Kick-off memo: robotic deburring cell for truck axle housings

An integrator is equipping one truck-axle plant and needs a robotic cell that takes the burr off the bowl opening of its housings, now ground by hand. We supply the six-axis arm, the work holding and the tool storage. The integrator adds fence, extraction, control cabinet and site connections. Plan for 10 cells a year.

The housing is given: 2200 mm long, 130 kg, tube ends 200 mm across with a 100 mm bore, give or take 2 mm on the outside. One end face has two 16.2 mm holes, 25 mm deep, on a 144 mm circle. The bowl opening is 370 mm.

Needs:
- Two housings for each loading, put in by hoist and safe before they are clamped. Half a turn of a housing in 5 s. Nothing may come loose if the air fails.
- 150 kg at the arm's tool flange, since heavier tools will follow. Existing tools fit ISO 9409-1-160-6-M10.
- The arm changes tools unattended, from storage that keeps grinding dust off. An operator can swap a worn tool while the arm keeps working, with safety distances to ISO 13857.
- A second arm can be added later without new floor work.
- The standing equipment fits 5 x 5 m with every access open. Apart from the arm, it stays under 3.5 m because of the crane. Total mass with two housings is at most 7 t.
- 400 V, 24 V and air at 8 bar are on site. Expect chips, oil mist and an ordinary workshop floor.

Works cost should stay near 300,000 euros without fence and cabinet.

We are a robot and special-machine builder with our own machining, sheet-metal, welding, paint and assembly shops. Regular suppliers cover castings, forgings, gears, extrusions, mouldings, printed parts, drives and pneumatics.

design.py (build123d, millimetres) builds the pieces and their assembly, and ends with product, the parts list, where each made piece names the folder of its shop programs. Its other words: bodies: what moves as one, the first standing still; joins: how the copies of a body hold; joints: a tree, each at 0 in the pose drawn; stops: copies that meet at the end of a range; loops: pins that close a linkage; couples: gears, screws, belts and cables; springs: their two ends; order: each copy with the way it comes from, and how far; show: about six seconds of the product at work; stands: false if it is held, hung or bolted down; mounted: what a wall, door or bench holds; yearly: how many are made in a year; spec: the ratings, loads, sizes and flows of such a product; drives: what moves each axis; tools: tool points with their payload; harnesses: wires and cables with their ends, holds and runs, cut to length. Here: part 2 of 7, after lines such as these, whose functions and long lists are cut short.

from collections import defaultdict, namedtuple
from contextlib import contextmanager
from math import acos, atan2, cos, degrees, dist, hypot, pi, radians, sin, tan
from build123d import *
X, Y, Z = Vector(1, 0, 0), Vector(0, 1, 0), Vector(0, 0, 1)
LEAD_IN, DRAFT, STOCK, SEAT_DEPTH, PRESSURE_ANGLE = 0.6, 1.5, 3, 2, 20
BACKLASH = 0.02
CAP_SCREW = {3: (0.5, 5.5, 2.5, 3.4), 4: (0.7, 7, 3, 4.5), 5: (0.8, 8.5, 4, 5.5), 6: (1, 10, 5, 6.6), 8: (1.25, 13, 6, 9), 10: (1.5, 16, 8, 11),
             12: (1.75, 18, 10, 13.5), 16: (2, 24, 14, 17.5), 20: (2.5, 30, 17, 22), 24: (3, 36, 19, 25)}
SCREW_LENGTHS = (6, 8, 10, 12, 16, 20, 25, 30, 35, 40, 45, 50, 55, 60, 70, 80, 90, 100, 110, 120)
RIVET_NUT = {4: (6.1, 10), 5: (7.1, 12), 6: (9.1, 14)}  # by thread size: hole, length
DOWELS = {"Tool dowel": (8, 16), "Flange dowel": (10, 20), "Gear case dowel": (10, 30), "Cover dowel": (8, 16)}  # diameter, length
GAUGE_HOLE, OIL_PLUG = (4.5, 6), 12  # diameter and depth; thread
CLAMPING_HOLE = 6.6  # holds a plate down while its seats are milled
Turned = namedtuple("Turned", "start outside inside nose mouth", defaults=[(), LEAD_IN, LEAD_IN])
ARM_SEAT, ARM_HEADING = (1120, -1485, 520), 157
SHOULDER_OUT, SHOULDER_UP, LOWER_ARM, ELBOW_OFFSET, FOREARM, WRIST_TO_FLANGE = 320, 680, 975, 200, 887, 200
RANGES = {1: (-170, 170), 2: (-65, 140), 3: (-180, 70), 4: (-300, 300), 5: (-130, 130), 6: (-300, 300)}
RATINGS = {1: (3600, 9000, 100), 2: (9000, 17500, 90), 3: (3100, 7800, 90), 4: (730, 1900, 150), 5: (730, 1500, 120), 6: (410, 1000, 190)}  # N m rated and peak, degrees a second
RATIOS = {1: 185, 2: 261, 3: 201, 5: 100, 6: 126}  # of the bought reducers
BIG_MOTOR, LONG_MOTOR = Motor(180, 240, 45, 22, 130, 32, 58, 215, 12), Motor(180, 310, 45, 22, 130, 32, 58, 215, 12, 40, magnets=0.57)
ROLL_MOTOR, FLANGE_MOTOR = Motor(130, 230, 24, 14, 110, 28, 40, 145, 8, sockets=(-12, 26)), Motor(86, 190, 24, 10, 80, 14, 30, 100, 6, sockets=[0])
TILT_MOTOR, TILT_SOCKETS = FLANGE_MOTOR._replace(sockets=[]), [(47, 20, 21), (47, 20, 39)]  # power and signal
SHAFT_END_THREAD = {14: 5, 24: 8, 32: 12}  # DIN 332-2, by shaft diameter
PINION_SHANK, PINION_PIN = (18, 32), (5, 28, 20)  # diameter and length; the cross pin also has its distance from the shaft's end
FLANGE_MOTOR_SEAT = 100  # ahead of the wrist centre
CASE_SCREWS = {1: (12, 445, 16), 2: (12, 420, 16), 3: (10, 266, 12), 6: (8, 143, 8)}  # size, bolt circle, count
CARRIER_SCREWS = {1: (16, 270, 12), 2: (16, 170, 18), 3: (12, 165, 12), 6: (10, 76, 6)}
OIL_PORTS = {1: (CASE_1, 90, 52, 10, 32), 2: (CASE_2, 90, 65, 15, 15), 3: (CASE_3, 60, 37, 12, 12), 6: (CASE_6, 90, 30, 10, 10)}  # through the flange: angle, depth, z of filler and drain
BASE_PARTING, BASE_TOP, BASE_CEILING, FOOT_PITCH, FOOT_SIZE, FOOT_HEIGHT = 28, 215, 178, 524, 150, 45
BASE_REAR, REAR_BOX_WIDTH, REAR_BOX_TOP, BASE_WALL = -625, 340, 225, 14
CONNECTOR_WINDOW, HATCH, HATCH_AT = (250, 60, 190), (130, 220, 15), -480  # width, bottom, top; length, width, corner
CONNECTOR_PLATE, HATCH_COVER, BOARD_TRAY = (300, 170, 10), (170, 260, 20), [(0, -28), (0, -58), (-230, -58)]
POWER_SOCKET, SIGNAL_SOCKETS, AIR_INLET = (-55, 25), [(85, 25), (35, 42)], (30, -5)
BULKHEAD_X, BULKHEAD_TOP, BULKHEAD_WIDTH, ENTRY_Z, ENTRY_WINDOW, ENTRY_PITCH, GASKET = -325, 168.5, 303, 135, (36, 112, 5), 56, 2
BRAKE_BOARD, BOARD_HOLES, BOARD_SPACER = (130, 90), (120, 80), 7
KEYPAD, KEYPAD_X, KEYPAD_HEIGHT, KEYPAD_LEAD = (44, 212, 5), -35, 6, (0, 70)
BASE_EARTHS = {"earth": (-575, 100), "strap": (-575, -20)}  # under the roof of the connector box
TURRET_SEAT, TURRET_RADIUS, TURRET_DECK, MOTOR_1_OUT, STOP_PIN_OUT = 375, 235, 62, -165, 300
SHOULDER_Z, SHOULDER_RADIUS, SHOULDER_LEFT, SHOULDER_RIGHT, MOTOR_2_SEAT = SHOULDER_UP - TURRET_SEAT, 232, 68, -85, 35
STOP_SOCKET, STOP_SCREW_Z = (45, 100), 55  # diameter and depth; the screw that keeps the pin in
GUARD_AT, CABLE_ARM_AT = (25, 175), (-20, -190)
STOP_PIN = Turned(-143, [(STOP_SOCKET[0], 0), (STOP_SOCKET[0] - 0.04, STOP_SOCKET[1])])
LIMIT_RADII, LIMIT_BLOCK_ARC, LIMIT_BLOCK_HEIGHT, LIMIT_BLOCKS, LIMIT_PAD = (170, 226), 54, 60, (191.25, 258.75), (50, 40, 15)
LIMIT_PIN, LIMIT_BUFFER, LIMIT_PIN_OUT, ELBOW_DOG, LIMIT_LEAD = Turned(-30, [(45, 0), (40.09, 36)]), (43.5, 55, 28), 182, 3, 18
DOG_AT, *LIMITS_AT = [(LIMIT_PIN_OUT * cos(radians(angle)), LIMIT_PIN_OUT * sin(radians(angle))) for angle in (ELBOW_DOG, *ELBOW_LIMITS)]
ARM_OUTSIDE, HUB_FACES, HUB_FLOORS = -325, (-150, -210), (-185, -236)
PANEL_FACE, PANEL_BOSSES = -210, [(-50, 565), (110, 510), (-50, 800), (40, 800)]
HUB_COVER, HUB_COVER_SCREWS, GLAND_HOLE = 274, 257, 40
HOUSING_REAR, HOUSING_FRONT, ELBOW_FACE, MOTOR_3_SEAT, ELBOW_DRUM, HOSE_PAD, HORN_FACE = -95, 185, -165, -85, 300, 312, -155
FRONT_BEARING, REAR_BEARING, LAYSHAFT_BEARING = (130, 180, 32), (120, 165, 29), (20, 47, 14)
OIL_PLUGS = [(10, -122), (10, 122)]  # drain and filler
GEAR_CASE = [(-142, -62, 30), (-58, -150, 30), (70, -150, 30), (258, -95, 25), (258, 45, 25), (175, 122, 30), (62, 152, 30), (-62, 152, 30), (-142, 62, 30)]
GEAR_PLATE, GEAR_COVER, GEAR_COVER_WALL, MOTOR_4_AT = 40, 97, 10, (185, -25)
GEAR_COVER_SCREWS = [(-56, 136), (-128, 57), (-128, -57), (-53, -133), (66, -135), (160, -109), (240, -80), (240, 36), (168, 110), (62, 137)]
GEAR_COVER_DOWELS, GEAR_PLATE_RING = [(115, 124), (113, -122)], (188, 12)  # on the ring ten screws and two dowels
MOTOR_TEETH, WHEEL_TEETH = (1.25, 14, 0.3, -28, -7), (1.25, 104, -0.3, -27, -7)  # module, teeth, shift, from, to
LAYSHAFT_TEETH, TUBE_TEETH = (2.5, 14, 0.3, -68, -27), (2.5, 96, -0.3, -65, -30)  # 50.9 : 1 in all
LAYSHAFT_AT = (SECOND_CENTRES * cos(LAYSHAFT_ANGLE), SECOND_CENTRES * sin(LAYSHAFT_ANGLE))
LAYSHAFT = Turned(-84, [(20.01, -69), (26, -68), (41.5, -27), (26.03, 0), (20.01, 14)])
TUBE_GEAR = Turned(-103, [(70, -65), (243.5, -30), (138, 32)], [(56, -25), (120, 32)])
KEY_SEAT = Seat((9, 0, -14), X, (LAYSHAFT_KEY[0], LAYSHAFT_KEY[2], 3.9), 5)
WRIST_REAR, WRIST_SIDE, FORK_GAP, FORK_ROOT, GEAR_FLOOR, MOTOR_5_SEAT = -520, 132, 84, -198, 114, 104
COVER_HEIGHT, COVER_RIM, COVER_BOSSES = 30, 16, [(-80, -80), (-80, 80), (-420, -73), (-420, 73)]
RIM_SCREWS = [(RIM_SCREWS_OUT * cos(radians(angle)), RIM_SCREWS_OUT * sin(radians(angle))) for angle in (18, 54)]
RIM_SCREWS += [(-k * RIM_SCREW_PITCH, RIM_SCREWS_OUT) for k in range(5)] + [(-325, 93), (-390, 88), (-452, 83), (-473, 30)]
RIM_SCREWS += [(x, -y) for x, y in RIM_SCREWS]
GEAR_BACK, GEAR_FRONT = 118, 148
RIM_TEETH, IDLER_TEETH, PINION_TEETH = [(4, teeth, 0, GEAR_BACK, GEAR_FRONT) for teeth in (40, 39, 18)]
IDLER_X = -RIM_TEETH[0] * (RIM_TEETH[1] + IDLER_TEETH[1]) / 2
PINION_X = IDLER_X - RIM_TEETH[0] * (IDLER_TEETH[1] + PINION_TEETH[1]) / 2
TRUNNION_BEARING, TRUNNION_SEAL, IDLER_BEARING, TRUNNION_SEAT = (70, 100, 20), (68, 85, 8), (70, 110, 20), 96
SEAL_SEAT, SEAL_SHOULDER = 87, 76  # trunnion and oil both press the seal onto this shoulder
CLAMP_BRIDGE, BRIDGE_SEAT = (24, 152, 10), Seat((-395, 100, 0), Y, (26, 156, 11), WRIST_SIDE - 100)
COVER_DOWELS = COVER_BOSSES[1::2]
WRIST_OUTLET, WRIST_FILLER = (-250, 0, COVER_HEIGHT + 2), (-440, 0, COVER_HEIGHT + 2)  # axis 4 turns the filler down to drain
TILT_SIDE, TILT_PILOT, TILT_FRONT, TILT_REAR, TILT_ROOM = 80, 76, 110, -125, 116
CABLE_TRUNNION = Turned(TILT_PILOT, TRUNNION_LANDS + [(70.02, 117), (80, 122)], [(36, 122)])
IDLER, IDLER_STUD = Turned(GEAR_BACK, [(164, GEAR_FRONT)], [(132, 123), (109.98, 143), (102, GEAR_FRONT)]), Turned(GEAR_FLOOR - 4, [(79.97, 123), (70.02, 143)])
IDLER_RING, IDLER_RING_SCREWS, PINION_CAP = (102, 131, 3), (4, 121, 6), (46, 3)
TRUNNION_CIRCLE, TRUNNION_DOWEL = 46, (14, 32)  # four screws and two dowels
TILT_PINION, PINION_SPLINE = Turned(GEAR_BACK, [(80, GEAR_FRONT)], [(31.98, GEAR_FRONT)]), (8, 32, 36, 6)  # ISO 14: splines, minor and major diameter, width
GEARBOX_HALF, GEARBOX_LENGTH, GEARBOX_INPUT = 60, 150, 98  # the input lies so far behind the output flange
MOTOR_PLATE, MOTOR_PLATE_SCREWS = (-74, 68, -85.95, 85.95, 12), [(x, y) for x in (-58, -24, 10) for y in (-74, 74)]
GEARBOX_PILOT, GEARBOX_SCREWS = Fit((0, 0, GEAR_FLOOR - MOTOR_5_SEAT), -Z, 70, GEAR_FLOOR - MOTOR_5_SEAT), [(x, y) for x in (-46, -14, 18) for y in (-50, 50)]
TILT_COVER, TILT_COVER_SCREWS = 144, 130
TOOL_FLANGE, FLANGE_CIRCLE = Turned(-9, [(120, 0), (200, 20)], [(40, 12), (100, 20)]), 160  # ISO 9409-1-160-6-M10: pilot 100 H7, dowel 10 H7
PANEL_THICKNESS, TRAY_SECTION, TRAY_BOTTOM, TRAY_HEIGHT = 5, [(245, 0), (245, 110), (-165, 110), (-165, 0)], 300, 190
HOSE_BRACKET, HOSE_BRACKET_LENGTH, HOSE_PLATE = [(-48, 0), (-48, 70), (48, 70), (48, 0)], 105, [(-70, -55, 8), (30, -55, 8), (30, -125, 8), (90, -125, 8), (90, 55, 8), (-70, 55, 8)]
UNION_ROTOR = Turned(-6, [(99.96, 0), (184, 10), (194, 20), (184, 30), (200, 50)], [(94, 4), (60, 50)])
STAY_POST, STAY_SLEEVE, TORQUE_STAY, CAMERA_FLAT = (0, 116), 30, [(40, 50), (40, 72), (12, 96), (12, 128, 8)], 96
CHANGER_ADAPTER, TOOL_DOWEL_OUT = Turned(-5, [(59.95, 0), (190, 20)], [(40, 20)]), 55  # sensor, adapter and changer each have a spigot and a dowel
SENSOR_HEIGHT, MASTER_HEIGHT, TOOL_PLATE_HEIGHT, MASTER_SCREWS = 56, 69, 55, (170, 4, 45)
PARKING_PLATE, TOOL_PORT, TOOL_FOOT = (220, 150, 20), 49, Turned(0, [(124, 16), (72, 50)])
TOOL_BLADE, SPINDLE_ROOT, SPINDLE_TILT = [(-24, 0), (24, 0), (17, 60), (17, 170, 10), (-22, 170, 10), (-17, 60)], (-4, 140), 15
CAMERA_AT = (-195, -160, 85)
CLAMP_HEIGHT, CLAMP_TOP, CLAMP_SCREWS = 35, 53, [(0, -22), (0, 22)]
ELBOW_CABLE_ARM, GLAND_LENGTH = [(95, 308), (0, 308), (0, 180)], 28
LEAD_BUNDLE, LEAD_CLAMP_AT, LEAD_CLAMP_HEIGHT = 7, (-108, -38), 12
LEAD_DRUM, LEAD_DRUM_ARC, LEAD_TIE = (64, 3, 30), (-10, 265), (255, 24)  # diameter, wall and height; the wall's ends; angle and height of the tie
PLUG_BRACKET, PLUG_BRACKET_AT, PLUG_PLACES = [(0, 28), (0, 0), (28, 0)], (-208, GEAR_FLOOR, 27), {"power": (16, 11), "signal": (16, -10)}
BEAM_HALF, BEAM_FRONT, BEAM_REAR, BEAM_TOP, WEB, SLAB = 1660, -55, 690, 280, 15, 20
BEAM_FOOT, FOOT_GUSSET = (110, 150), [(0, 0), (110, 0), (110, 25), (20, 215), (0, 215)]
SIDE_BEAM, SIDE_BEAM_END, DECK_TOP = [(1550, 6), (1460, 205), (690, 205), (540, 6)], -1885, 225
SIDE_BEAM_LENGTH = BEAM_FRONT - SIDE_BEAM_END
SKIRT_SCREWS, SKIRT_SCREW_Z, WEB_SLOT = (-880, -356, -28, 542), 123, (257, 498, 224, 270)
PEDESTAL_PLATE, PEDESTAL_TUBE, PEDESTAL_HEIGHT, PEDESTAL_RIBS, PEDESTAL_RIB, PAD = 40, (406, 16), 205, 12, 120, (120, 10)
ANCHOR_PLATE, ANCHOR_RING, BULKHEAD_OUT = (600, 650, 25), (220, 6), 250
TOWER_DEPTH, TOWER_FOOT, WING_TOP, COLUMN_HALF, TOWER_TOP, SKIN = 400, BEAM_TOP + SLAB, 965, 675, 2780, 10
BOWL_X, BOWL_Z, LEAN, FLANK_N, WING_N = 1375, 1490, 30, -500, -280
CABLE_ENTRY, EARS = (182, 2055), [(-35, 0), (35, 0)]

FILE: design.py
HOLDER_X, HOLDER_PAD, PAD_THICKNESS, NECK_REST, TRAY_WINDOW = -30, (150, 36, 4), 28, (20, 39), (-95, 90, 20, 230)  # the rest: its width, and how far under the pads
HANDLE = (25, 258)


# ---- Places and patterns


def at(x=0, y=0, z=0, up=Z, along=None):
    """A frame at a point, with its z toward up."""
    return Location(Plane((x, y, z), x_dir=along or (Y if abs(up.X) > 0.99 else X), z_dir=up))


def polar(radius, angle):
    return radius * cos(radians(angle)), radius * sin(radians(angle))


def ring(diameter, count, start=0):
    return [polar(diameter / 2, start + 360 * k / count) for k in range(count)]


def grid(xs, ys):
    return [(x, y) for x in xs for y in ys]


def both(value):
    return -value, value


def point(place, x=0, y=0, z=0):
    return [round(v, 4) for v in (place * Pos(x, y, z)).position]


def heading(place, way=Z):
    return [round(v, 7) for v in (place * Pos(way)).position - place.position]


def bearing_to(a, b):
    return degrees(atan2(b[1] - a[1], b[0] - a[0]))


def meshing(turn, teeth, centre, other_teeth, other_centre):
    """The angle at which a gear stands when its mate stands at turn."""
    line = bearing_to(centre, other_centre)
    return line + 180 + (180 + (line - turn) * teeth) / other_teeth


# ---- Sketches and features


def outline(corners, plane=Plane.XY):
    """A polygon through (x, y) or (x, y, corner radius)."""
    area = sum(a[0] * b[1] - a[1] * b[0] for a, b in zip(corners, [*corners[1:], corners[0]]))
    with BuildSketch(plane) as sketch:
        Polygon(*[c[:2] for c in corners[::1 if area > 0 else -1]], align=None)
        for corner in corners:
            if len(corner) > 2:
                fillet(sketch.vertices().sort_by_distance((*corner[:2], 0))[0], corner[2])
    return sketch.sketch


def oblong(x0, x1, y0, y1, radius=0):
    return [(x, y, radius) if radius else (x, y) for x, y in ((x0, y0), (x1, y0), (x1, y1), (x0, y1))]


def centred(length, width, radius=0):
    return oblong(*both(length / 2), *both(width / 2), radius)


def octagon(length, width, corner):
    x, y = length / 2, width / 2
    half = [(x, corner - y), (x, y - corner), (x - corner, y), (corner - x, y)]
    return half + [(-u, -v) for u, v in half]


def mirrored(half):
    """A symmetric outline from its side at +x."""
    return half + [(-c[0], *c[1:]) for c in reversed(half)]


def prism(corners, height, place=Location(), mode=Mode.ADD):
    extrude(outline(corners, Plane(place)), height, mode=mode)


def block(x0, x1, y0, y1, z0, z1, radius=0, mode=Mode.ADD):
    prism(oblong(x0, x1, y0, y1, radius), z1 - z0, Pos(0, 0, z0), mode)


def drum(diameter, height, place=Location(), top=None, mode=Mode.ADD):
    """A cylinder that stands on a place, or a cone if its top differs."""
    standing = (Align.CENTER, Align.CENTER, Align.MIN)
    with Locations(place):
        if top is None:
            Cylinder(diameter / 2, height, align=standing, mode=mode)
        else:
            Cone(diameter / 2, top / 2, height, align=standing, mode=mode)


def bore(diameter, height, place=Location()):
    drum(diameter, height, place, mode=Mode.SUBTRACT)


def boss(diameter, height, place, mode=Mode.ADD):
    """A cast drum, with draft."""
    drum(diameter, height, place, diameter - 2 * height * tan(radians(DRAFT)), mode)


def drafted(sketch, *heights, mode=Mode.ADD):
    """Draws a sketch out from the parting, to one side or to both."""
    face = sketch.face()
    for height in heights:
        extrude(face if height > 0 else -face, abs(height), taper=DRAFT, mode=mode)


def sloped_ends(x0, x1, height):
    """Stock with draft on the end faces of a drum that lies in the parting y = 0."""
    near, far = 1.8 * STOCK, 0.6 * STOCK
    prism([(x0 - far, -130), (x1 + far, -130), (x1 + near, 0), (x1 + far, 130), (x0 - far, 130), (x0 - near, 0)], 2 * height, Pos(0, 0, -height), Mode.INTERSECT)


def machine(seats):
    for seat in seats:
        place = at(*seat.floor, up=seat.way)
        if isinstance(seat.size, tuple):
            prism(centred(*seat.size), seat.height, place, Mode.SUBTRACT)
        else:
            bore(seat.size, seat.height, place)
        if seat.lead:
            drum(seat.size - 2 * seat.lead, 3 * seat.lead, place * Pos(0, 0, seat.height - 2 * seat.lead), seat.size + 4 * seat.lead, Mode.SUBTRACT)


def bent(line, thickness, length, place=Location(), radius=None):
    """Sheet folded along a line in x and y, with the metal on its left, and centred along z."""
    radius, left, right = radius or thickness, [], []
    spots = [Vector(*p) for p in line]
    ways = [(b - a).normalized() for a, b in zip(spots, spots[1:])]
    for spot, before, after in zip(spots, ways[:1] + ways, ways + ways[-1:]):
        across = spot + Z.cross(before + after) * (thickness / (1 + before.dot(after)))
        turn = before.cross(after).Z
        radii = [(), ()] if abs(turn) < 1e-9 else [(radius,), (radius + thickness,)][::1 if turn > 0 else -1]
        left.append((across.X, across.Y, *radii[0]))
        right.append((spot.X, spot.Y, *radii[1]))
    prism(right + left[::-1], length, place * Pos(0, 0, -length / 2))


def half_section(shape):
    """(radius, z) round the half section of a turned piece, with a lead-in on each outer corner."""
    def side(steps):
        starts = [shape.start] + [end for _, end in steps]
        tapers = [2 * (0 < abs(b[0] - a[0]) < 0.2) for a, b in zip(steps, steps[1:])] + [0]  # the step to a seat
        return [Vector(d / 2, z) for (d, end), start, taper in zip(steps, starts, tapers) for z in (start, end - taper)]

    corners, points = side(shape.outside) + side(shape.inside or [(0, shape.outside[-1][1])])[::-1], []
    for a, b, c in zip(corners[-1:] + corners, corners, corners[1:] + corners[:1]):
        outer = b.X > 0 and (b - a).cross(c - b).Z > 0 and min((b - a).length, (c - b).length) > 2.5 * LEAD_IN
        size = shape.nose if (2 * b.X, b.Y) == shape.outside[-1] else shape.mouth if b.Y == shape.outside[-1][1] else LEAD_IN
        points += [b + (end - b).normalized() * size for end in (a, c)] if outer else [b]
    return [(p.X, p.Y) for p in points]


def turned(shape):
    revolve(outline(half_section(shape), Plane.XZ), Axis.Z)


def cut_teeth(module, teeth, shift, z0, z1):
    """Involute gaps round a blank, with a tooth on +x."""
    alpha, pitch = radians(PRESSURE_ANGLE), module * teeth / 2
    base, tip = pitch * cos(alpha), pitch + module * (1 + shift)
    root = tip - 2.25 * module
    half_tooth = (pi * module / 2 + 2 * shift * module * tan(alpha) - BACKLASH) / (2 * pitch) + tan(alpha) - alpha

    def flank(radius, side):
        roll = acos(min(base / radius, 1))
        return polar(radius, side * degrees(pi / teeth - half_tooth + tan(roll) - roll))

    low, high = max(base, root), tip + 0.1
    with BuildSketch() as gap:
        with BuildLine():
            for side in both(1):
                Spline(*[flank(low + (high - low) * (k / 5) ** 1.5, side) for k in range(6)])
                if root < base:
                    Line(flank(root, side), flank(base, side))
            ThreePointArc(flank(root, -1), (root, 0), flank(root, 1))
            Polyline(flank(high, -1), (tip + module, 0), flank(high, 1))
        make_face()
        if base - root > 0.6 * module:
            fillet(gap.vertices().sort_by(Axis.X)[:2], 0.46 * module)
    with BuildSketch(Plane.XY.offset(z0)) as gaps:
        with PolarLocations(0, teeth, 180 / teeth):
            add(gap.sketch)
    extrude(gaps.sketch, z1 - z0, dir=Z, mode=Mode.SUBTRACT)


def keyway(width, reach, z0, z1, mode=Mode.SUBTRACT):
    block(0, reach, *both(width / 2), z0, z1, mode=mode)


def spline_bars(side_play=0, tip_play=0):
    """The outline of each pair of opposite splines."""
    count, _, major, width = PINION_SPLINE
    return [[polar(hypot(*corner), bearing_to((0, 0), corner) + 360 * k / count) for corner in centred(major + tip_play, width + side_play)] for k in range(count // 2)]


def bearing_ring(inside, outside, width, outer):
    split, rib = (inside + outside) / 2, (outside - inside) / 5
    if outer:
        turned(Turned(0, [(outside, width)], [(split + 0.1, width / 4 - 0.03), (split + rib + 0.1, 3 * width / 4 + 0.03), (split + 0.1, width)]))
    else:
        turned(Turned(0, [(split, width / 4), (split + rib, 3 * width / 4), (split, width)], [(inside, width)]))


def sleeve(inside, outside, length):
    drum(outside, length)
    bore(inside, length)


def clamping_holes(spots):
    for spot in spots:
        bore(CLAMPING_HOLE, SLAB, Pos(*spot))


def screw_holes(piece, through=False):
    """Clearance holes, counterbores and tapped holes for the screws that are fastened through or into a piece."""
    tools = []
    for place, diameter, z0, z1, tapped in HOLES[piece].values():
        z0 = min(z0, -22) if tapped and through else z0
        tools.append(Solid.make_cylinder(diameter / 2, z1 - z0, Plane(place).offset(z0)))
    add(tools, mode=Mode.SUBTRACT)


def make_screw(size, length):
    _, head, key, _ = CAP_SCREW[size]
    with BuildPart() as piece:
        drum(head, size)
        drum(size, length, Pos(0, 0, -length))
        prism(ring(key / cos(pi / 6), 6), size / 2, Pos(0, 0, size / 2), Mode.SUBTRACT)
    return piece.part


# ---- Bookkeeping of the assembly: where each copy stands, what it moves with, what holds it and when it goes in

PLACES, BODIES, HOLES = defaultdict(list), defaultdict(list, cell=[]), defaultdict(dict)
PLACE_OF, BODY_OF, SCREWS, PINNED = {}, {}, {}, []
JOINS, JOINTS, COUPLES, DRIVES, LOOPS, STOPS, SPRINGS, ANCHORED, STEPS = [], [], [], [], [], [], [], [], [[]]


def way_in(frame, way, travel):
    """One straight move, or a list of moves from the piece's place outward."""
    return {"path": [heading(frame, move) for move in way]} if isinstance(way, list) else {"from": heading(frame, way), "travel": travel}


def put(piece, place, body="cell", way=Z, travel=400, together=False, **joins):
    """Adds a copy that comes in from way, in its own frame; joins are given as weld=..., press=..."""
    PLACES[piece].append(place)
    copy = f"{piece}-{len(PLACES[piece])}"
    PLACE_OF[copy], BODY_OF[copy] = place, body
    BODIES[body].append(copy)
    if together:
        STEPS[-1][-1]["put"].append(copy)
    else:
        STEPS[-1].append({"put": [copy], **way_in(place, way, travel)} if STEPS[-1] else {"put": [copy]})
    for kind, others in joins.items():
        JOINS.extend([copy, other, kind] for other in ([others] if isinstance(others, str) else others))
    return copy


@contextmanager
def group(name, frame=Location(), way=Z, travel=600):
    """What is put within is built aside, and then comes in as one."""
    STEPS.append([])
    yield
    steps = STEPS.pop()
    STEPS[-1] += [{"group": name, "steps": steps}, {"put": ["@" + name], **way_in(frame, way, travel)}]


def hole(copy, place, diameter, z0, z1, tapped=False):
    local = PLACE_OF[copy].inverse() * place
    key = (diameter, *(round(v, 1) for v in point(local, z=(z0 + z1) / 2)))
    HOLES[copy.rpartition("-")[0]][key] = (local, diameter, z0, z1, tapped)


def copies_in(step):
    return step.get("put") or [copy for inner in step["steps"] for copy in copies_in(inner)]


def set_rivet_nut(size, place, wall, before, way):
    """The nut goes into its wall ahead of the copy that covers it."""
    diameter, length = RIVET_NUT[size]
    nut, steps = put(f"Rivet nut M{size}", place, BODY_OF[wall], way, 20, crimp=wall), STEPS[-1]
    steps.insert(next(k for k, step in enumerate(steps) if before in copies_in(step)), steps.pop())
    hole(wall, place, diameter, -length, 0)
    hole(nut, place, size, -length, 0, tapped=True)


def fasten(copy, into, size, spots, grip, face=Location(), sink=0, length=None, between=(), way=None, thin=False):
    """Cap screws through a copy into another, or into rivet nuts if that is thin. face is the joint face in the copy's frame;
    the heads bear grip above it. Where a screw comes in from the side, way gives that move for its spot."""
    pitch, head, _, clearance = CAP_SCREW[size]
    length = length or min(SCREW_LENGTHS, key=lambda n: abs(n - grip - (RIVET_NUT[size][1] + 0.1 if thin else 1.5 * size)))
    name, lift = f"Screw M{size}x{length}", length + sink + 5
    SCREWS[name] = (size, length)
    for k, spot in enumerate(spots):
        place, path = PLACE_OF[copy] * face * Pos(*spot), [Z * lift, way(*spot)] if way else Z
        put(name, place * Pos(0, 0, grip), BODY_OF[into], path, lift, together=k > 0 and not way)
        for passed in (copy, *between):
            hole(passed, place, clearance, 0, grip)
        if sink:
            hole(copy, place, head + 2, grip, grip + sink)
        if thin:
            set_rivet_nut(size, place, into, copy, path)
        else:
            hole(into, place, size, grip - length - round(3.5 * pitch + 0.5), 0, tapped=True)


def put_bearing(name, place, outer_body, inner_body, way=Z, housing=None, shaft=None, travel=150):
    outer = put(f"{name} outer ring", place, outer_body, way, travel, **({"press": housing} if housing else {}))
    inner = put(f"{name} inner ring", place, inner_body, together=True, **({"press": shaft} if shaft else {}))
    return outer, inner


def put_dowel(piece, joint_face, fixed, located=None):
    """Pressed half its length into the copy under the joint face. The located copy slips over it with a round hole;
    a dowel that only clocks a copy stands in a slot, whose length takes up the scatter of the distance."""
    diameter, length = DOWELS[piece]
    put(piece, joint_face * Pos(0, 0, -length / 2), BODY_OF[fixed], travel=length, press=fixed)
    for pinned in filter(None, (fixed, located)):
        PINNED.append((pinned, joint_face, diameter, -length / 2, length / 2 + 2))


def put_oil_plug(copy, place, depth):
    put("Oil plug", place, BODY_OF[copy], travel=20)
    hole(copy, place, OIL_PLUG, -depth, 0, tapped=True)


def put_blanking_screws(copy, size, length, face, spots, wall):
    """They keep the chips out of the tapped holes for optional fittings."""
    name = f"Screw M{size}x{length}"
    SCREWS[name] = (size, length)
    for k, spot in enumerate(spots):
        put(name, face * Pos(*spot), BODY_OF[copy], travel=length + 5, together=k > 0)
        hole(copy, face * Pos(*spot), size, -wall, 0, tapped=True)


def joint(name, on, moves, place, way=Z, span=None, kind="hinge", **more):
    JOINTS.append({"name": name, "type": kind, "on": on, "moves": moves, "at": point(place), "axis": heading(place, way), **({"range": list(span)} if span else {}), **more})


def slide(name, on, moves, place, way, span, between, **more):
    joint(name, on, moves, place, way, span, "slide", **more)
    STOPS.extend({"joint": name, "at": end, "between": between} for end in span)


def drive(name, by, rated, peak, speed, brake=True):
    DRIVES.append({"joint": name, "by": list(by), "rated": rated, "peak": peak, "speed": speed, "brake": brake})


def copies(piece, shape):
    return [place * shape for place in PLACES[piece]]


def made(folder, material, finish):
    return {"folder": folder, "material": material, "finish": finish}


def bought(piece, name, finish=None, grams=None, material="steel", **more):
    threads = [{"male": False, "d": d, "pitch": CAP_SCREW[d][0], "from": point(place, z=z1), "to": point(place, z=z0)}
               for place, d, z0, z1, tapped in HOLES[piece].values() if tapped]
    return {"bought": name, **({"finish": finish, "grams": grams, "material": material} if grams else {}), **({"threads": threads} if threads else {}), **more}


def bought_screw(size, length):
    if size <= 20:
        return {"bought": f"ISO4762 M{size}x{length}"}
    return {"bought": f"socket cap screw M{size}x{length} 8.8", "material": "steel", "finish": "zinc steel", "grams": 450,
            "threads": [{"male": True, "d": size, "pitch": CAP_SCREW[size][0], "from": [0, 0, 0], "to": [0, 0, -length]}]}


# ---- Assembly of the arm

ARM = Pos(ARM_SEAT) * Rot(0, 0, ARM_HEADING)
TURRET, SHOULDER = ARM * Pos(0, 0, TURRET_SEAT), ARM * Pos(SHOULDER_OUT, 0, SHOULDER_UP)
ELBOW = SHOULDER * Pos(0, 0, LOWER_ARM)
ROLL_AXIS, WRIST = ELBOW * at(0, 0, ELBOW_OFFSET, up=X), ELBOW * at(FOREARM, 0, ELBOW_OFFSET, up=-Z)
GEAR_FACE, FLANGE = ROLL_AXIS * Pos(0, 0, HOUSING_REAR - GEAR_PLATE), WRIST * at(WRIST_TO_FLANGE, up=X, along=-Z)
REAR_FACE = ARM * Pos(BASE_REAR, 0, BASE_PARTING) * Rot(0, DRAFT, 0) * at(0, 0, 97, up=-X, along=-Y)
BOARD_DECK = REAR_FACE * at(0, BOARD_TRAY[1][1] + 3, -150, up=Y, along=-Z)
GEARBOX = WRIST * at(PINION_X, -MOTOR_5_SEAT, up=-Y)
MOTORS = {1: TURRET * at(MOTOR_1_OUT, 0, TURRET_DECK, along=-Y), 2: SHOULDER * at(0, MOTOR_2_SEAT, up=Y, along=-X),
          3: ELBOW * at(0, MOTOR_3_SEAT, up=Y, along=-X), 4: ROLL_AXIS * at(*MOTOR_4_AT, HOUSING_REAR, along=-Y),
          5: GEARBOX * at(-GEARBOX_HALF, 0, -GEARBOX_INPUT, up=-X, along=-Z), 6: WRIST * at(FLANGE_MOTOR_SEAT, up=-X)}
FLIP, CLAMPS, EARTHS = Rot(180, 0, 0), {}, {}


def bolt_ring(copy, into, pattern, grip, face=Location(), sink=0):
    size, circle, count = pattern
    fasten(copy, into, size, ring(circle, count, 180 / count), grip, face, sink)


def plug_reducer(axis, case):
    shape, angle, depth, *heights = OIL_PORTS[axis]
    for side, z in zip((1, -1), heights):
        put_oil_plug(case, PLACE_OF[case] * Rot(0, 0, angle) * at(side * max(shape.outside)[0] / 2, 0, z, up=X * side), depth)


def fit_reducer(axis, place, housing, output_body, flange, stops=()):
    with group(f"reducer {axis}", place, travel=400):
        case = put(f"Reducer {axis} case", place, BODY_OF[housing])
        carrier = put(f"Reducer {axis} carrier", place, output_body, together=True)
        if axis == 1:
            put("Centre seal", place * Pos(0, 0, 2), output_body, -Z, press=carrier)
    size, circle, count = CASE_SCREWS[axis]
    spots = ring(circle, count, 180 / count)
    for angle in stops:
        stop = put("Limit block", place * Rot(0, 0, angle) * Pos(0, 0, flange), BODY_OF[housing])
        fasten(stop, housing, size, [polar(circle / 2, k * 360 / count) for k in (-1, 0, 1)], flange + LIMIT_BLOCK_HEIGHT, Pos(0, 0, -flange), between=[case])
        side = 1 if angle == max(stops) else -1
        put("Limit pad", PLACE_OF[stop] * Rot(0, 0, side * LIMIT_BLOCK_ARC / 2) * at(sum(LIMIT_RADII) / 2, 0, 38, up=Y * side), BODY_OF[housing], travel=20, glue=stop)
        spots = [spot for spot in spots if dist(spot, polar(circle / 2, angle)) > 1.5 * pi * circle / count]
    fasten(case, housing, size, spots, flange)
    plug_reducer(axis, case)
    return carrier

def fit_motor(name, piece, size, place, seat, gear, carrier, ratio, rating, output=None):
    """A motor with its input gear, on the housing of a reducer; output is the joint of the reducer's shaft, where more gears follow."""
    body, rotor_body = BODY_OF[seat], f"{name} rotor"
    with group(f"{name} motor", place, travel=250):
        case = put(piece, place, body)
        rotor = put(f"{piece} rotor", place, rotor_body, together=True)
        sun = put(gear, place, rotor_body, -Z)
        fasten(sun, rotor, SHAFT_END_THREAD[size.shaft], [(0, 0)], 12, at(0, 0, -size.shaft_length, up=-Z), sink=30)
    fasten(case, seat, size.screw, ring(size.bolt_circle, 4, 45), size.flange)
    joint(rotor_body, body, rotor_body, place)
    COUPLES.append({"follows": rotor_body, "drive": output or name, "ratio": ratio, "between": [sun, carrier], "unit": True})
    drive(name, (case, rotor), *rating)


def fit_axis_motor(axis, piece, size, seat):
    fit_motor(f"axis {axis}", piece, size, MOTORS[axis], seat, f"Reducer {axis} input gear", f"Reducer {axis} carrier-1", RATIOS[axis], RATINGS[axis])


def put_buffer(pin, shape):
    put("Limit buffer", PLACE_OF[pin] * Pos(0, 0, shape.start + 1), BODY_OF[pin], -Z, 40, press=pin)


def fit_stop_pin(turret):
    pin = put("Stop pin", TURRET * Pos(STOP_PIN_OUT, 0), "turret", -Z)
    side = at(STOP_PIN_OUT, -STOP_SOCKET[0] / 2, STOP_SCREW_Z, up=-Y)
    fasten(turret, pin, 10, [(0, 0)], 55, side, sink=11)
    hole(turret, TURRET * side, CAP_SCREW[10][3], -3, 0)
    put_buffer(pin, STOP_PIN)


def fit_clamp(name, piece, place, seat):
    CLAMPS[name] = put(piece, place, BODY_OF[seat])
    fasten(CLAMPS[name], seat, 6, CLAMP_SCREWS, CLAMP_TOP)


def gear_pair(follows, drives, follower, driver, follower_teeth, driver_teeth):
    COUPLES.append({"follows": follows, "drive": drives, "ratio": -driver_teeth[1] / follower_teeth[1], "between": [follower, driver]})


def build_wrist():
    geared, cabled, nose = WRIST * at(up=-Y), WRIST * at(up=Y), WRIST * at(TILT_FRONT, up=X)
    housing = put("Wrist housing", WRIST, "forearm")
    with group("tilting unit", WRIST, X):
        tilt = put("Tilt housing", WRIST, "wrist")
        with group("axis 6 drive", nose):
            case = put("Reducer 6 case", nose, "wrist")
            carrier = put("Reducer 6 carrier", nose, "flange", together=True)
            fit_axis_motor(6, "Flange motor", FLANGE_MOTOR, case)
        size, circle, count = CASE_SCREWS[6]
        spots = ring(circle, count, 180 / count)
        fasten(case, tilt, size, spots[1:-1], 20)
        for spot in (spots[0], spots[-1]):
            put("Stay sleeve", nose * Pos(*spot, 20), "wrist")
        stay = put("Torque stay", nose * at(0, 0, 20 + STAY_SLEEVE, along=-Y), "wrist")
        fasten(stay, tilt, size, spots[1:3], 28 + STAY_SLEEVE, Pos(0, 0, -20 - STAY_SLEEVE), between=[case])
        plug_reducer(6, case)
        bolt_ring(put("Tool flange", FLANGE * Pos(0, 0, -20), "flange"), carrier, CARRIER_SCREWS[6], 10, Pos(0, 0, TOOL_FLANGE.start), sink=11)
        bolt_ring(put("Tilt cover", WRIST * at(TILT_REAR, up=-X), "wrist"), tilt, (5, TILT_COVER_SCREWS, 4), 3)
    for side in (geared, cabled):
        put("Trunnion seal", side * Pos(0, 0, SEAL_SEAT + TRUNNION_SEAL[2]) * FLIP, "forearm", -Z, press=housing)
    circle = ring(TRUNNION_CIRCLE, 6, 30)
    dowels = [put("Trunnion dowel", geared * Pos(*spot, TILT_PILOT - TRUNNION_DOWEL[1] / 2), "wrist", press=tilt) for spot in circle[1::3]]
    # Each bearing is pressed onto its trunnion on the bench, by its inner ring; the outer rings then slip into the housing, warmed to 80 C.
    with group("gear trunnion", geared, travel=400):
        rim = put("Gear trunnion", geared, "wrist")
        put_bearing("Trunnion bearing", geared * Pos(0, 0, TRUNNION_SEAT), "forearm", "wrist", -Z, housing, rim)
    for dowel, pinned in grid(dowels, (tilt, rim)):
        hole(pinned, PLACE_OF[dowel], TRUNNION_DOWEL[0], 0, TRUNNION_DOWEL[1] + 2)
    fasten(rim, tilt, 12, circle[::3] + circle[2::3], 54, Pos(0, 0, TILT_PILOT), sink=18, length=70)
    with group("cable trunnion", cabled, travel=400):
        hollow = put("Cable trunnion", cabled, "wrist")
        put("Trunnion shim", cabled * Pos(0, 0, TRUNNION_SEAT + TRUNNION_BEARING[2]), "wrist", -Z)
        put_bearing("Trunnion bearing", cabled * Pos(0, 0, TRUNNION_SEAT), "forearm", "wrist", -Z, housing, hollow)
    fasten(hollow, tilt, 6, ring(54, 6), 39, Pos(0, 0, TILT_PILOT), sink=7)
    idler_turn = meshing(0, RIM_TEETH[1], (0, 0), IDLER_TEETH[1], (IDLER_X, 0))
    pinion_turn = Rot(0, 0, meshing(idler_turn, IDLER_TEETH[1], (IDLER_X, 0), PINION_TEETH[1], (PINION_X, 0)))
    plate = put("Motor plate", GEARBOX, "forearm")
    fasten(plate, housing, 10, MOTOR_PLATE_SCREWS, 10, length=25)
    gearbox = put("Tilt gearbox", GEARBOX, "forearm", -Z)
    shaft = put("Tilt gearbox shaft", GEARBOX * pinion_turn, "tilt pinion", together=True)
    fasten(plate, gearbox, 10, GEARBOX_SCREWS, 10)
    fit_motor("axis 5", "Tilt motor", TILT_MOTOR, MOTORS[5], gearbox, "Tilt gearbox input gear", shaft, RATIOS[5], RATINGS[5], "tilt pinion")
    tube = put("Forearm tube", ROLL_AXIS, "forearm", -Z)
    bolt_ring(tube, housing, (10, 168, 12), 20, Pos(0, 0, FOREARM + WRIST_REAR) * FLIP)
    pinion = put("Tilt pinion", geared * Pos(PINION_X, 0) * pinion_turn, "tilt pinion", press=shaft)
    fasten(put("Pinion cap", PLACE_OF[pinion] * Pos(0, 0, GEAR_FRONT), "tilt pinion"), shaft, 6, ring(16, 2), PINION_CAP[1], length=16)
    idler_axis = geared * Pos(IDLER_X, 0)
    stud, (_, shoulder), (_, top) = put("Idler stud", idler_axis, "forearm"), *IDLER_STUD.outside
    fasten(stud, housing, 12, ring(44, 4, 45), 18, Pos(0, 0, IDLER_STUD.start), sink=15)
    with group("idler", geared):
        idler = put("Idler", idler_axis * Rot(0, 0, idler_turn), "idler")
        put_bearing("Idler bearing", idler_axis * Pos(0, 0, shoulder), "idler", "forearm", -Z, idler, stud)
        bolt_ring(put("Idler ring", PLACE_OF[idler] * Pos(0, 0, shoulder) * FLIP, "idler"), idler, IDLER_RING_SCREWS, IDLER_RING[2])
    fasten(put("Idler cap", idler_axis * Pos(0, 0, top), "forearm"), stud, 4, ring(54, 4), 3)
    for spot, located in zip(COVER_DOWELS, ("Wrist cover-1", None)):
        put_dowel("Cover dowel", geared * Pos(*spot, WRIST_SIDE), housing, located)
    cover = put("Wrist cover", geared * Pos(0, 0, WRIST_SIDE), "forearm")
    fasten(cover, housing, 6, RIM_SCREWS, COVER_HEIGHT - 7, sink=7, length=35)
    put_oil_plug(cover, PLACE_OF[cover] * Pos(WRIST_FILLER), 12)
    joint("idler", "forearm", "idler", idler_axis)
    joint("tilt pinion", "forearm", "tilt pinion", GEARBOX)
    gear_pair("idler", "axis 5", idler, rim, IDLER_TEETH, RIM_TEETH)
    gear_pair("tilt pinion", "idler", pinion, idler, PINION_TEETH, IDLER_TEETH)
    return tube


def build_roll_drive(housing):
    """Forearm bearings, the wrist on its tube, and the two spur stages of axis 4."""
    front = put_bearing("Front bearing", ROLL_AXIS * Pos(0, 0, 135), "elbow", "forearm", housing=housing)[1]
    rear = put_bearing("Rear bearing", ROLL_AXIS * Pos(0, 0, -102), "elbow", "forearm", -Z, housing)[1]
    put("Front seal", ROLL_AXIS * Pos(0, 0, HOUSING_FRONT - 15), "elbow", press=housing)
    spots, back = ring(*GEAR_PLATE_RING), Pos(0, 0, GEAR_PLATE) * FLIP
    for spot, located in zip(spots[::6], ("Gear plate-1", None)):
        put_dowel("Gear case dowel", GEAR_FACE * back * Pos(*spot), housing, located)
    plate = put("Gear plate", GEAR_FACE, "elbow", -Z)
    fasten(plate, housing, 10, spots[1:6] + spots[7:], 29, back, sink=11)
    with group("wrist", ROLL_AXIS, travel=700):
        tube = build_wrist()
    JOINS.extend([tube, inner, "press"] for inner in (front, rear))
    turn = meshing(0, TUBE_TEETH[1], (0, 0), LAYSHAFT_TEETH[1], LAYSHAFT_AT)
    lay = GEAR_FACE * Pos(*LAYSHAFT_AT) * Rot(0, 0, turn)
    spindle = GEAR_FACE * Pos(*MOTOR_4_AT) * Rot(0, 0, meshing(turn, WHEEL_TEETH[1], LAYSHAFT_AT, MOTOR_TEETH[1], MOTOR_4_AT))
    put("Forearm shim", GEAR_FACE * Pos(0, 0, TUBE_GEAR.outside[-1][1]), "forearm", -Z)
    # Both bearings are pressed onto the layshaft on the bench. It is laid into mesh with the tube gear, and a fork lowers the two into the case together.
    with group("gear set", GEAR_FACE, -Z):
        gear = put("Tube gear", GEAR_FACE, "forearm")
        with group("layshaft", GEAR_FACE, Vector(*LAYSHAFT_AT).normalized(), 100):
            shaft = put("Layshaft", lay, "layshaft")
            put("Layshaft key", lay * at(*KEY_SEAT.floor, up=X), "layshaft")
            wheel = put("Layshaft wheel", lay, "layshaft", press=shaft)
            put_bearing("Layshaft bearing", lay, "elbow", "layshaft", Z, plate, shaft)
            put("Layshaft shim", lay * Pos(0, 0, LAYSHAFT.start + LAYSHAFT_BEARING[2]), "layshaft", -Z)
            put_bearing("Layshaft bearing", lay * Pos(0, 0, LAYSHAFT.start), "elbow", "layshaft", -Z, "Gear cover-1", shaft)
    bolt_ring(gear, tube, (10, 95, 10), 40, Pos(0, 0, -25) * FLIP)
    for spot, located in zip(GEAR_COVER_DOWELS, ("Gear cover-1", None)):
        put_dowel("Gear case dowel", GEAR_FACE * Pos(*spot) * FLIP, plate, located)
    cover = put("Gear cover", GEAR_FACE, "elbow", -Z)
    fasten(cover, plate, 8, [(x, -y) for x, y in GEAR_COVER_SCREWS], GEAR_COVER - 9, FLIP, sink=9)
    put("Rear seal", GEAR_FACE * Pos(0, 0, 10 - GEAR_COVER) * FLIP, "elbow", press=cover)
    put("Tube liner", GEAR_FACE * Pos(0, 0, TUBE_GEAR.start) * FLIP, "forearm", press=gear)
    for spot in OIL_PLUGS:
        put_oil_plug(cover, GEAR_FACE * Pos(*spot, -GEAR_COVER) * FLIP, 20)
    with group("axis 4 motor", ROLL_AXIS, travel=120):
        motor = put("Roll motor", MOTORS[4], "elbow")
        rotor = put("Roll motor rotor", spindle * Pos(0, 0, GEAR_PLATE), "axis 4 rotor", together=True)
        pinion = put("Motor pinion", spindle, "axis 4 rotor", -Z, press=rotor)
        put("Pinion pin", spindle * at(-PINION_PIN[1] / 2, 0, PINION_PIN[2], up=X), "axis 4 rotor", press=pinion)
    fasten(motor, plate, ROLL_MOTOR.screw, ring(ROLL_MOTOR.bolt_circle, 4, 45), ROLL_MOTOR.flange, way=lambda *_: Z * 250)
    joint("layshaft", "elbow", "layshaft", lay)
    joint("axis 4 rotor", "elbow", "axis 4 rotor", spindle)
    gear_pair("layshaft", "axis 4", shaft, gear, LAYSHAFT_TEETH, TUBE_TEETH)
    gear_pair("axis 4 rotor", "layshaft", pinion, wheel, MOTOR_TEETH, WHEEL_TEETH)
    drive("axis 4", (motor, rotor), *RATINGS[4])


def build_connector_unit(base):
    for name, spot in BASE_EARTHS.items():
        EARTHS[name] = put("Earth terminal", ARM * at(*spot, REAR_BOX_TOP - BASE_WALL, up=-Z, along=Y))
        fasten(EARTHS[name], base, 4, grid(both(14), [0]), 4)
    with group("connector unit", REAR_FACE):
        plate = put("Connector plate", REAR_FACE)
        tray = put("Board tray", REAR_FACE * at(up=-X, along=Z), way=-X, weld=plate)
        fasten(put("Power socket", REAR_FACE * Pos(*POWER_SOCKET, 4)), plate, 4, grid(both(50), both(16)), 5)
        for spot in SIGNAL_SOCKETS:
            fasten(put("Panel socket", REAR_FACE * Pos(*spot, 4)), plate, 3, ring(38, 2, 45), 3)
        fasten(put("Air inlet", REAR_FACE * Pos(*AIR_INLET, 4)), plate, 3, ring(32, 2, 45), 3)
        EARTHS["plate"] = put("Earth terminal", REAR_FACE * Pos(POWER_SOCKET[0], -10) * FLIP)
        fasten(EARTHS["plate"], plate, 4, grid(both(14), [0]), 4, length=8)
        for piece, y in (("Brake release board", 55), ("Measuring board", -55)):
            spots = grid(both(BOARD_HOLES[0] / 2), both(BOARD_HOLES[1] / 2))
            for k, spot in enumerate(spots):
                put("Board spacer", BOARD_DECK * Pos(0, y) * Pos(*spot), together=k > 0)
            fasten(put(piece, BOARD_DECK * Pos(0, y, BOARD_SPACER)), tray, 3, spots, BOARD_SPACER + 1.6, Pos(0, 0, -BOARD_SPACER), length=12)
    fasten(plate, base, 6, grid(both(138), both(70)), 4, length=16)
    with group("box floor", ARM, -Z, 200):
        floor = put("Box floor", ARM)
        fasten(put("Box entry frame", ARM * at(BULKHEAD_X, 0, ENTRY_Z, up=X, along=Z)), floor, 4, grid([0], both(65)), 16, length=20)
    fasten(floor, base, 5, grid((-590, -475, -360), both(161.5)), 3, Pos(0, 0, BASE_PARTING) * FLIP)


def fit_cable_holders(base, turret, housing):
    outrigger = put("Cable arm", TURRET * Pos(*CABLE_ARM_AT, TURRET_DECK), "turret")
    fasten(outrigger, turret, 8, grid(both(32), (-15, 28)), 8)
    bracket = put("Elbow cable arm", ELBOW * Rot(0, 70, 0) * at(0, HORN_FACE, up=-X, along=-Y), "elbow", Y)
    fasten(bracket, housing, 8, grid((198, 238), [-15]), 8, at(up=X))
    fit_clamp("base", "Trunk clamp", ARM * Pos(0, 100, BASE_CEILING) * FLIP, base)
    fit_clamp("deck", "Trunk clamp", PLACE_OF[outrigger] * at(0, 62, 8, along=-Y), outrigger)
    fit_clamp("outrigger", "Arm clamp", PLACE_OF[outrigger] * at(0, -192, 8, along=-Y), outrigger)
    fit_clamp("elbow", "Arm clamp", PLACE_OF[bracket] * at(80, ELBOW_CABLE_ARM[1][1], up=Y, along=-X), bracket)
    high, low = (Vector(*corner[:2], GEAR_PLATE / 2) for corner in GEAR_CASE[-2:])
    fit_clamp("gear plate", "Arm clamp", GEAR_FACE * at(*(high + (low - high) * 0.36), up=(low - high).cross(Z).normalized(), along=-Z), "Gear plate-1")
    fit_clamp("gear cover", "Wrist clamp", GEAR_FACE * Rot(0, 0, -40) * Pos(-90, 0, -GEAR_COVER) * FLIP, "Gear cover-1")
    fit_wrist_holders("Wrist housing-1")


def fit_wrist_holders(housing):
    cabled, bridge = WRIST * at(up=Y), WRIST * at(*BRIDGE_SEAT.floor, up=Y)
    fasten(put("Lead drum", cabled * Pos(0, 0, CABLE_TRUNNION.outside[-1][1]), "wrist"), "Cable trunnion-1", 4, ring(48, 3, 90)[:2], LEAD_DRUM[1], length=10)
    fasten(put("Lead clamp", cabled * Pos(*LEAD_CLAMP_AT, GEAR_FLOOR), "forearm"), housing, 4, grid([0], both(10)), 20, length=30)
    fasten(put("Plug bracket", WRIST * Pos(PLUG_BRACKET_AT), "forearm", Y), housing, 4, grid([18], both(18)), 2, at(up=Y), length=10)
    with group("wrist clamp", bridge, travel=150):
        fit_clamp("wrist", "Wrist clamp", bridge * FLIP, put("Clamp bridge", bridge, "forearm"))
    fasten("Clamp bridge-1", housing, 5, grid([0], both(69)), 6, length=16)


def close_arm(base, arm):
    """The covers that go on once the harness is in."""
    put("Deck cap", TURRET, "turret", travel=12, press="Deck liner-1")
    for name, z in (("shoulder hub", 0), ("elbow hub", LOWER_ARM)):
        hub = SHOULDER * at(0, ARM_OUTSIDE, z, up=-Y)
        halves = {turn: put("Hub cover", hub * Rot(0, 0, turn), "lower arm", Y, 160) for turn in (0, 180)}
        CLAMPS[name] = put("Cable gland", hub * Pos(0, 0, 3), "lower arm")
        for turn, half in halves.items():
            fasten(half, arm, 6, ring(HUB_COVER_SCREWS, 4, 45)[:2], 3)
            fasten(CLAMPS[name], half, 3, ring(56, 4, 45 + turn)[:2], 5, length=8)
    cover = put("Outlet cover", WRIST * at(0, WRIST_SIDE, up=Y), "forearm")
    fasten(cover, "Wrist housing-1", 6, COVER_BOSSES, COVER_HEIGHT - 7, sink=7, length=35)
    fasten(put("Wrist outlet", PLACE_OF[cover] * Pos(WRIST_OUTLET), "forearm"), cover, 5, grid(both(28), [0]), 4)
    gasket = put("Hatch gasket", ARM * Pos(HATCH_AT, 0, REAR_BOX_TOP))
    with group("hatch", ARM, travel=100):
        hatch = put("Hatch cover", PLACE_OF[gasket] * Pos(0, 0, GASKET))
        keypad = put("Brake keypad", PLACE_OF[hatch] * Pos(KEYPAD_X, 0, 3))
        guard = put("Key guard", PLACE_OF[keypad] * Pos(0, 0, KEYPAD_HEIGHT))
        fasten(guard, hatch, 4, grid(both(15), both(99)), 6 + KEYPAD_HEIGHT, Pos(0, 0, -KEYPAD_HEIGHT), between=[keypad], length=16)
    fasten(hatch, base, 6, grid(both(74), both(105)), 3 + GASKET, Pos(0, 0, -GASKET), between=[gasket])


def build_arm():
    turret = put("Turning frame", TURRET, "turret")
    fit_stop_pin(turret)
    put("Centre tube", TURRET, "turret", -Z, press=turret)
    put("Deck liner", TURRET, "turret", press="Centre tube-1")
    carrier = fit_reducer(1, TURRET * FLIP, turret, "cell", 70)
    base = put("Base", ARM, way=-Z)
    bolt_ring(base, carrier, CARRIER_SCREWS[1], BASE_TOP - BASE_CEILING, Pos(0, 0, BASE_TOP) * FLIP)
    carrier = fit_reducer(2, SHOULDER * at(0, SHOULDER_RIGHT, up=-Y), turret, "lower arm", 30, LIMIT_BLOCKS)
    arm = put("Lower arm", SHOULDER, "lower arm", -Y)
    dog = SHOULDER * at(DOG_AT[0], HUB_FACES[1], LOWER_ARM + DOG_AT[1], up=-Y)
    put_buffer(put("Limit pin", dog, "lower arm", -Z, 60, press=arm), LIMIT_PIN)
    bolt_ring(arm, carrier, CARRIER_SCREWS[2], HUB_FACES[0] - HUB_FLOORS[0], at(0, HUB_FACES[0], up=-Y))
    with group("upper arm", ELBOW, Y):
        housing = put("Elbow housing", ELBOW, "elbow")
        for x, z in LIMITS_AT:
            put("Limit pin", ELBOW * at(x, ELBOW_FACE, z, up=Y), "elbow", -Z, press=housing)
        carrier = fit_reducer(3, ELBOW * at(0, ELBOW_FACE, up=-Y), housing, "lower arm", 25)
        fit_axis_motor(3, "Big motor", BIG_MOTOR, housing)
        build_roll_drive(housing)
    bolt_ring(arm, carrier, CARRIER_SCREWS[3], HUB_FACES[1] - HUB_FLOORS[1], at(0, HUB_FACES[1], LOWER_ARM, up=-Y))
    fit_axis_motor(2, "Long motor", LONG_MOTOR, turret)
    fit_axis_motor(1, "Big motor", BIG_MOTOR, turret)
    guard = put("Cable guard", TURRET * at(*GUARD_AT, TURRET_DECK, up=X), "turret", X)
    fasten(guard, turret, 8, grid([-32], both(60)), 4, at(up=Y), way=lambda *_: Z * 300)
    build_connector_unit(base)
    fit_cable_holders(base, turret, housing)
    close_arm(base, arm)
    chain = ["cell", "turret", "lower arm", "elbow", "forearm", "wrist", "flange"]
    for axis, (place, way) in enumerate([(TURRET, Z), (SHOULDER, Y), (ELBOW, Y), (ROLL_AXIS, Z), (WRIST, -Y), (FLANGE, Z)], 1):
        joint(f"axis {axis}", chain[axis - 1], chain[axis], place, way, RANGES[axis])
    return base


def build_tool(plate, body, name):
    """Parking plate, holder and spindle on a changer's tool plate."""
    face = PLACE_OF[plate] * Pos(0, 0, TOOL_PLATE_HEIGHT)
    parking = put("Parking plate", face, body)
    top = face * Pos(0, 0, 10 + TOOL_FOOT.outside[-1][1])
    with group(f"{name} holder", face, travel=100):
        foot = put("Tool foot", face * Pos(0, 0, 10), body)
        blade = put("Tool blade", top * at(0, 10, up=-Y), body, Y, weld=foot)
    fasten(foot, plate, 8, ring(100, 4, 45), 26, Pos(0, 0, -10), between=[parking])
    for passed in (parking, foot):
        hole(passed, face * Pos(TOOL_PORT, 0), 18, 0, 26)
    axis = top * Pos(SPINDLE_ROOT[0], 0, SPINDLE_ROOT[1]) * Rot(0, SPINDLE_TILT, 0)
    spindle = put("Deburring spindle", axis, body, -Y)
    rotor = put("Spindle rotor", axis, "bur" if body == "flange" else body, together=True)
    fasten(spindle, blade, 8, grid([0], both(12)), 14, at(0, -10, up=-Y))
    return axis, (spindle, rotor)


def dress_arm():
    face = SHOULDER * at(0, PANEL_FACE, up=Y, along=-X)
    with group("air panel", face, travel=700):
        panel = put("Air panel", face, "lower arm")
        tray = put("Air tray", face * at(0, TRAY_BOTTOM + TRAY_HEIGHT / 2, PANEL_THICKNESS, up=-Y), "lower arm", Y, weld=panel)
        put("Air tray bottom", face * at(0, TRAY_BOTTOM + 2, PANEL_THICKNESS, up=-Y), "lower arm", weld=[tray, panel])
    fasten(panel, "Lower arm-1", 8, [(-x, z) for x, z in PANEL_BOSSES], PANEL_THICKNESS)
    for piece, spot, holes in (("Precision regulator", (-76, 581), EARS), ("Filter regulator", (165, 578), EARS), ("Bus module", (15, 519), grid(both(65), [0])),
                               ("Line filter", (43, 740), grid([0], both(22))), ("Spindle valve", (175, 690), grid([0], both(22)))):
        fasten(put(piece, face * Pos(*spot, PANEL_THICKNESS), "lower arm"), panel, 5, holes, 4, length=10)
    pad = ELBOW * Pos(0, 0, HOSE_PAD)
    with group("hose bracket", pad):
        plate = put("Hose plate", pad, "elbow")
        bracket = put("Hose bracket", pad * at(10, 0, 6, up=X), "elbow", Y, weld=plate)
    fasten(plate, "Elbow housing-1", 8, grid((-54, 74), both(36)), 6)
    fasten(put("Hose guide", pad * Pos(10, 0, 6 + HOSE_BRACKET[1][1]), "elbow"), bracket, 5, grid([-35], both(32)), 8, length=16, thin=True)
    clamp = put("Rail clamp", pad * Pos(70, -85, 6), "elbow")
    fasten(clamp, plate, 6, grid([0], both(22)), 54, length=60)
    put("Hose rail", pad * at(-85, -85, 40, up=X), "elbow", clamp=clamp)
    put_dowel("Flange dowel", FLANGE * Pos(FLANGE_CIRCLE / 2, 0), "Tool flange-1")
    union = put("Union rotor", FLANGE, "flange")
    fasten(put("Union stator", FLANGE, "wrist", together=True), "Torque stay-1", 8, [STAY_POST], 52, Pos(0, 0, -32), length=60)
    fasten(union, "Tool flange-1", 10, ring(FLANGE_CIRCLE, 6, 30), 35, sink=15)
    stack = FLANGE * Pos(0, 0, UNION_ROTOR.outside[-1][1])
    put_dowel("Tool dowel", stack * Pos(TOOL_DOWEL_OUT, 0), union)
    sensor = put("Force sensor", stack, "flange")
    fasten(sensor, union, 10, ring(125, 4, 45), 20, sink=SENSOR_HEIGHT - 20)
    put_dowel("Tool dowel", stack * Pos(TOOL_DOWEL_OUT, 0, SENSOR_HEIGHT), sensor)
    spacer = put("Changer adapter", stack * Pos(0, 0, SENSOR_HEIGHT), "flange")
    fasten(spacer, sensor, 10, ring(155, 4), 9, sink=11)
    put_dowel("Tool dowel", stack * Pos(-TOOL_DOWEL_OUT, 0, SENSOR_HEIGHT + 20), spacer)
    master = put("Changer master", stack * Pos(0, 0, SENSOR_HEIGHT + 20), "flange")
    plate = put("Changer tool plate", PLACE_OF[master] * Pos(0, 0, MASTER_HEIGHT), "flange", together=True)
    fasten(master, spacer, 10, ring(*MASTER_SCREWS), 15)
    axis, motor = build_tool(plate, "flange", "working tool")
    joint("bur", "flange", "bur", axis)
    drive("bur", motor, 0.08, 0.16, 240000, brake=False)
    bracket = put("Camera bracket", FLANGE, "flange", -X)
    fasten(bracket, union, 6, grid(both(14), [0]), 6, at(-CAMERA_FLAT, 0, 41, up=-X))
    fasten(put("Locating camera", FLANGE * at(*CAMERA_AT, up=-Y), "flange"), bracket, 5, [(-41, -31), (41, 31)], 4, length=10)


# ---- Assembly of floor frame, tower and positioners

SIDES, OUTLETS = {"left": -1, "right": 1}, defaultdict(dict)


def half_turn(side):
    """The left half of the tower is the right half turned about the tower's upright axis."""
    return Pos(0, TOWER_DEPTH / 2) * Rot(0, 0, 90 - 90 * side)

def station(side):
    """x is n and z is s."""
    return half_turn(side) * Pos(BOWL_X, 0, BOWL_Z) * Rot(0, -LEAN, 0)


def flank(side, n, s=0):
    """x is s and z is n."""
    return station(side) * at(n, 0, s, up=X, along=Z)


def on_face(x, z, off=0):
    return at(x, -off, z, up=-Y)


def along_flank(side, n, s, off=0):
    """On the tower's face, with x toward n."""
    x, _, z = point(station(side), n, 0, s)
    return on_face(x, z, off) * Rot(0, 0, 90 - side * (90 - LEAN))


def turned_over(side, thickness):
    """A flat plate serves on the other side of x = 0 with its other face up."""
    return Location() if side > 0 else Pos(0, 0, thickness) * Rot(0, 180, 0)


def build_floor_frame():
    webs, tops, decks = {}, {}, {}
    for side in both(1):
        webs[side] = put("Beam web", at(0, BEAM_FRONT + WEB, up=-Y) * turned_over(side, WEB), way=Y, weld=list(webs.values()))
    for side in both(1):
        bulkheads = [put("Beam bulkhead", at(side * x - WEB / 2, up=X), way=Y, weld=webs[side]) for x in (COLUMN_HALF, BEAM_HALF - WEB / 2)]
        rear = put("Beam web", at(0, BEAM_REAR, up=-Y) * turned_over(side, WEB), way=Y, weld=bulkheads)
        tops[side] = put("Beam top", Pos(0, 0, BEAM_TOP - SLAB) * turned_over(side, SLAB), way=Z * side, weld=[webs[side], rear])
        for y in (BEAM_FRONT + BEAM_FOOT[1] / 2, BEAM_REAR - BEAM_FOOT[1] / 2):
            place = at(side * BEAM_HALF, y, along=X * side)
            foot = put("Beam foot", place, way=X, weld=bulkheads[1])
            ANCHORED.append(foot)
            for edge in (-35, 55):
                put("Foot gusset", place * at(0, edge, SLAB, up=-Y), way=X, weld=[foot, bulkheads[1]])
        middle = Pos(0, BEAM_FRONT - SIDE_BEAM_LENGTH / 2) * Rot(0, 0, 90 - 90 * side) * at(up=-Y)
        with group(f"side beam {side + 2}", way=-Y):
            beam = put("Side beam" if side > 0 else "Left side beam", middle)
            walls = [put("Side beam bulkhead", middle * Pos(0, 0, z), way=-Y, weld=beam) for z in (-SIDE_BEAM_LENGTH / 2, -BULKHEAD_OUT, BULKHEAD_OUT - WEB, SIDE_BEAM_LENGTH / 2 - WEB)]
            for (x0, z0), (x1, z1) in (SIDE_BEAM[:2], SIDE_BEAM[2:]):
                skirt = middle * at(x0 + (x1 - x0) * (SKIRT_SCREW_Z - z0) / (z1 - z0), SKIRT_SCREW_Z, up=Vector(z1 - z0, x0 - x1).normalized(), along=Z)
                put_blanking_screws(beam, 10, 16, skirt, grid(SKIRT_SCREWS, [0]), 8)
            well = Pos(side * ARM_SEAT[0], ARM_SEAT[1])
            tube = put("Anchor tube", well * at(0, 0, ANCHOR_PLATE[2], along=X * side), way=-Z, weld=beam)
            ANCHORED.append(put("Anchor plate", well, way=-Z, weld=[tube, *walls[::side][2:]]))
        JOINS.append([beam, webs[side], "weld"])
        decks[side] = put("Deck plate", Pos(0, 0, DECK_TOP - SLAB) * turned_over(side, SLAB), way=Z * side, weld=[beam, webs[side]])
    put("Cross deck", at(up=X), way=Y, weld=list(decks.values()))
    return tops, decks


def build_pedestal(deck):
    floor = Pos(*ARM_SEAT[:2], DECK_TOP)
    with group("pedestal"):
        foot = put("Pedestal foot", floor)
        tube = put("Pedestal tube", floor * Pos(0, 0, PEDESTAL_PLATE), weld=foot)
        ribs = [put("Pedestal rib", floor * Rot(0, 0, 360 * k / PEDESTAL_RIBS) * at(PEDESTAL_TUBE[0] / 2, SLAB / 2, PEDESTAL_PLATE, up=-Y), way=Y, weld=[foot, tube])
                for k in range(PEDESTAL_RIBS)]
        head = put("Pedestal head", ARM * Pos(0, 0, -PAD[1] - PEDESTAL_PLATE), weld=[tube, *ribs])
        pads = {spot: put("Pedestal pad", ARM * Pos(*spot, -PAD[1]), weld=head) for spot in grid(both(FOOT_PITCH / 2), both(FOOT_PITCH / 2))}
    spots = ring(600, PEDESTAL_RIBS, 180 / PEDESTAL_RIBS)
    fasten(foot, deck, 20, spots, PEDESTAL_PLATE, length=60, way=lambda *_: Z * 300)
    for spot in spots:
        hole(head, floor * Pos(*spot, PEDESTAL_PLATE + PEDESTAL_HEIGHT), 50, 0, PEDESTAL_PLATE)  # screw and key pass here
        for beam, side in (("Left side beam-1", -1), ("Side beam-1", 1)):
            hole(beam, Pos(side * ARM_SEAT[0], ARM_SEAT[1], DECK_TOP - SLAB) * Pos(*spot), 26, -8, 0)
    for (x, y), pad in pads.items():
        if x == -y:
            put("Guide sleeve", PLACE_OF[pad], press=pad)
    return head, list(pads)
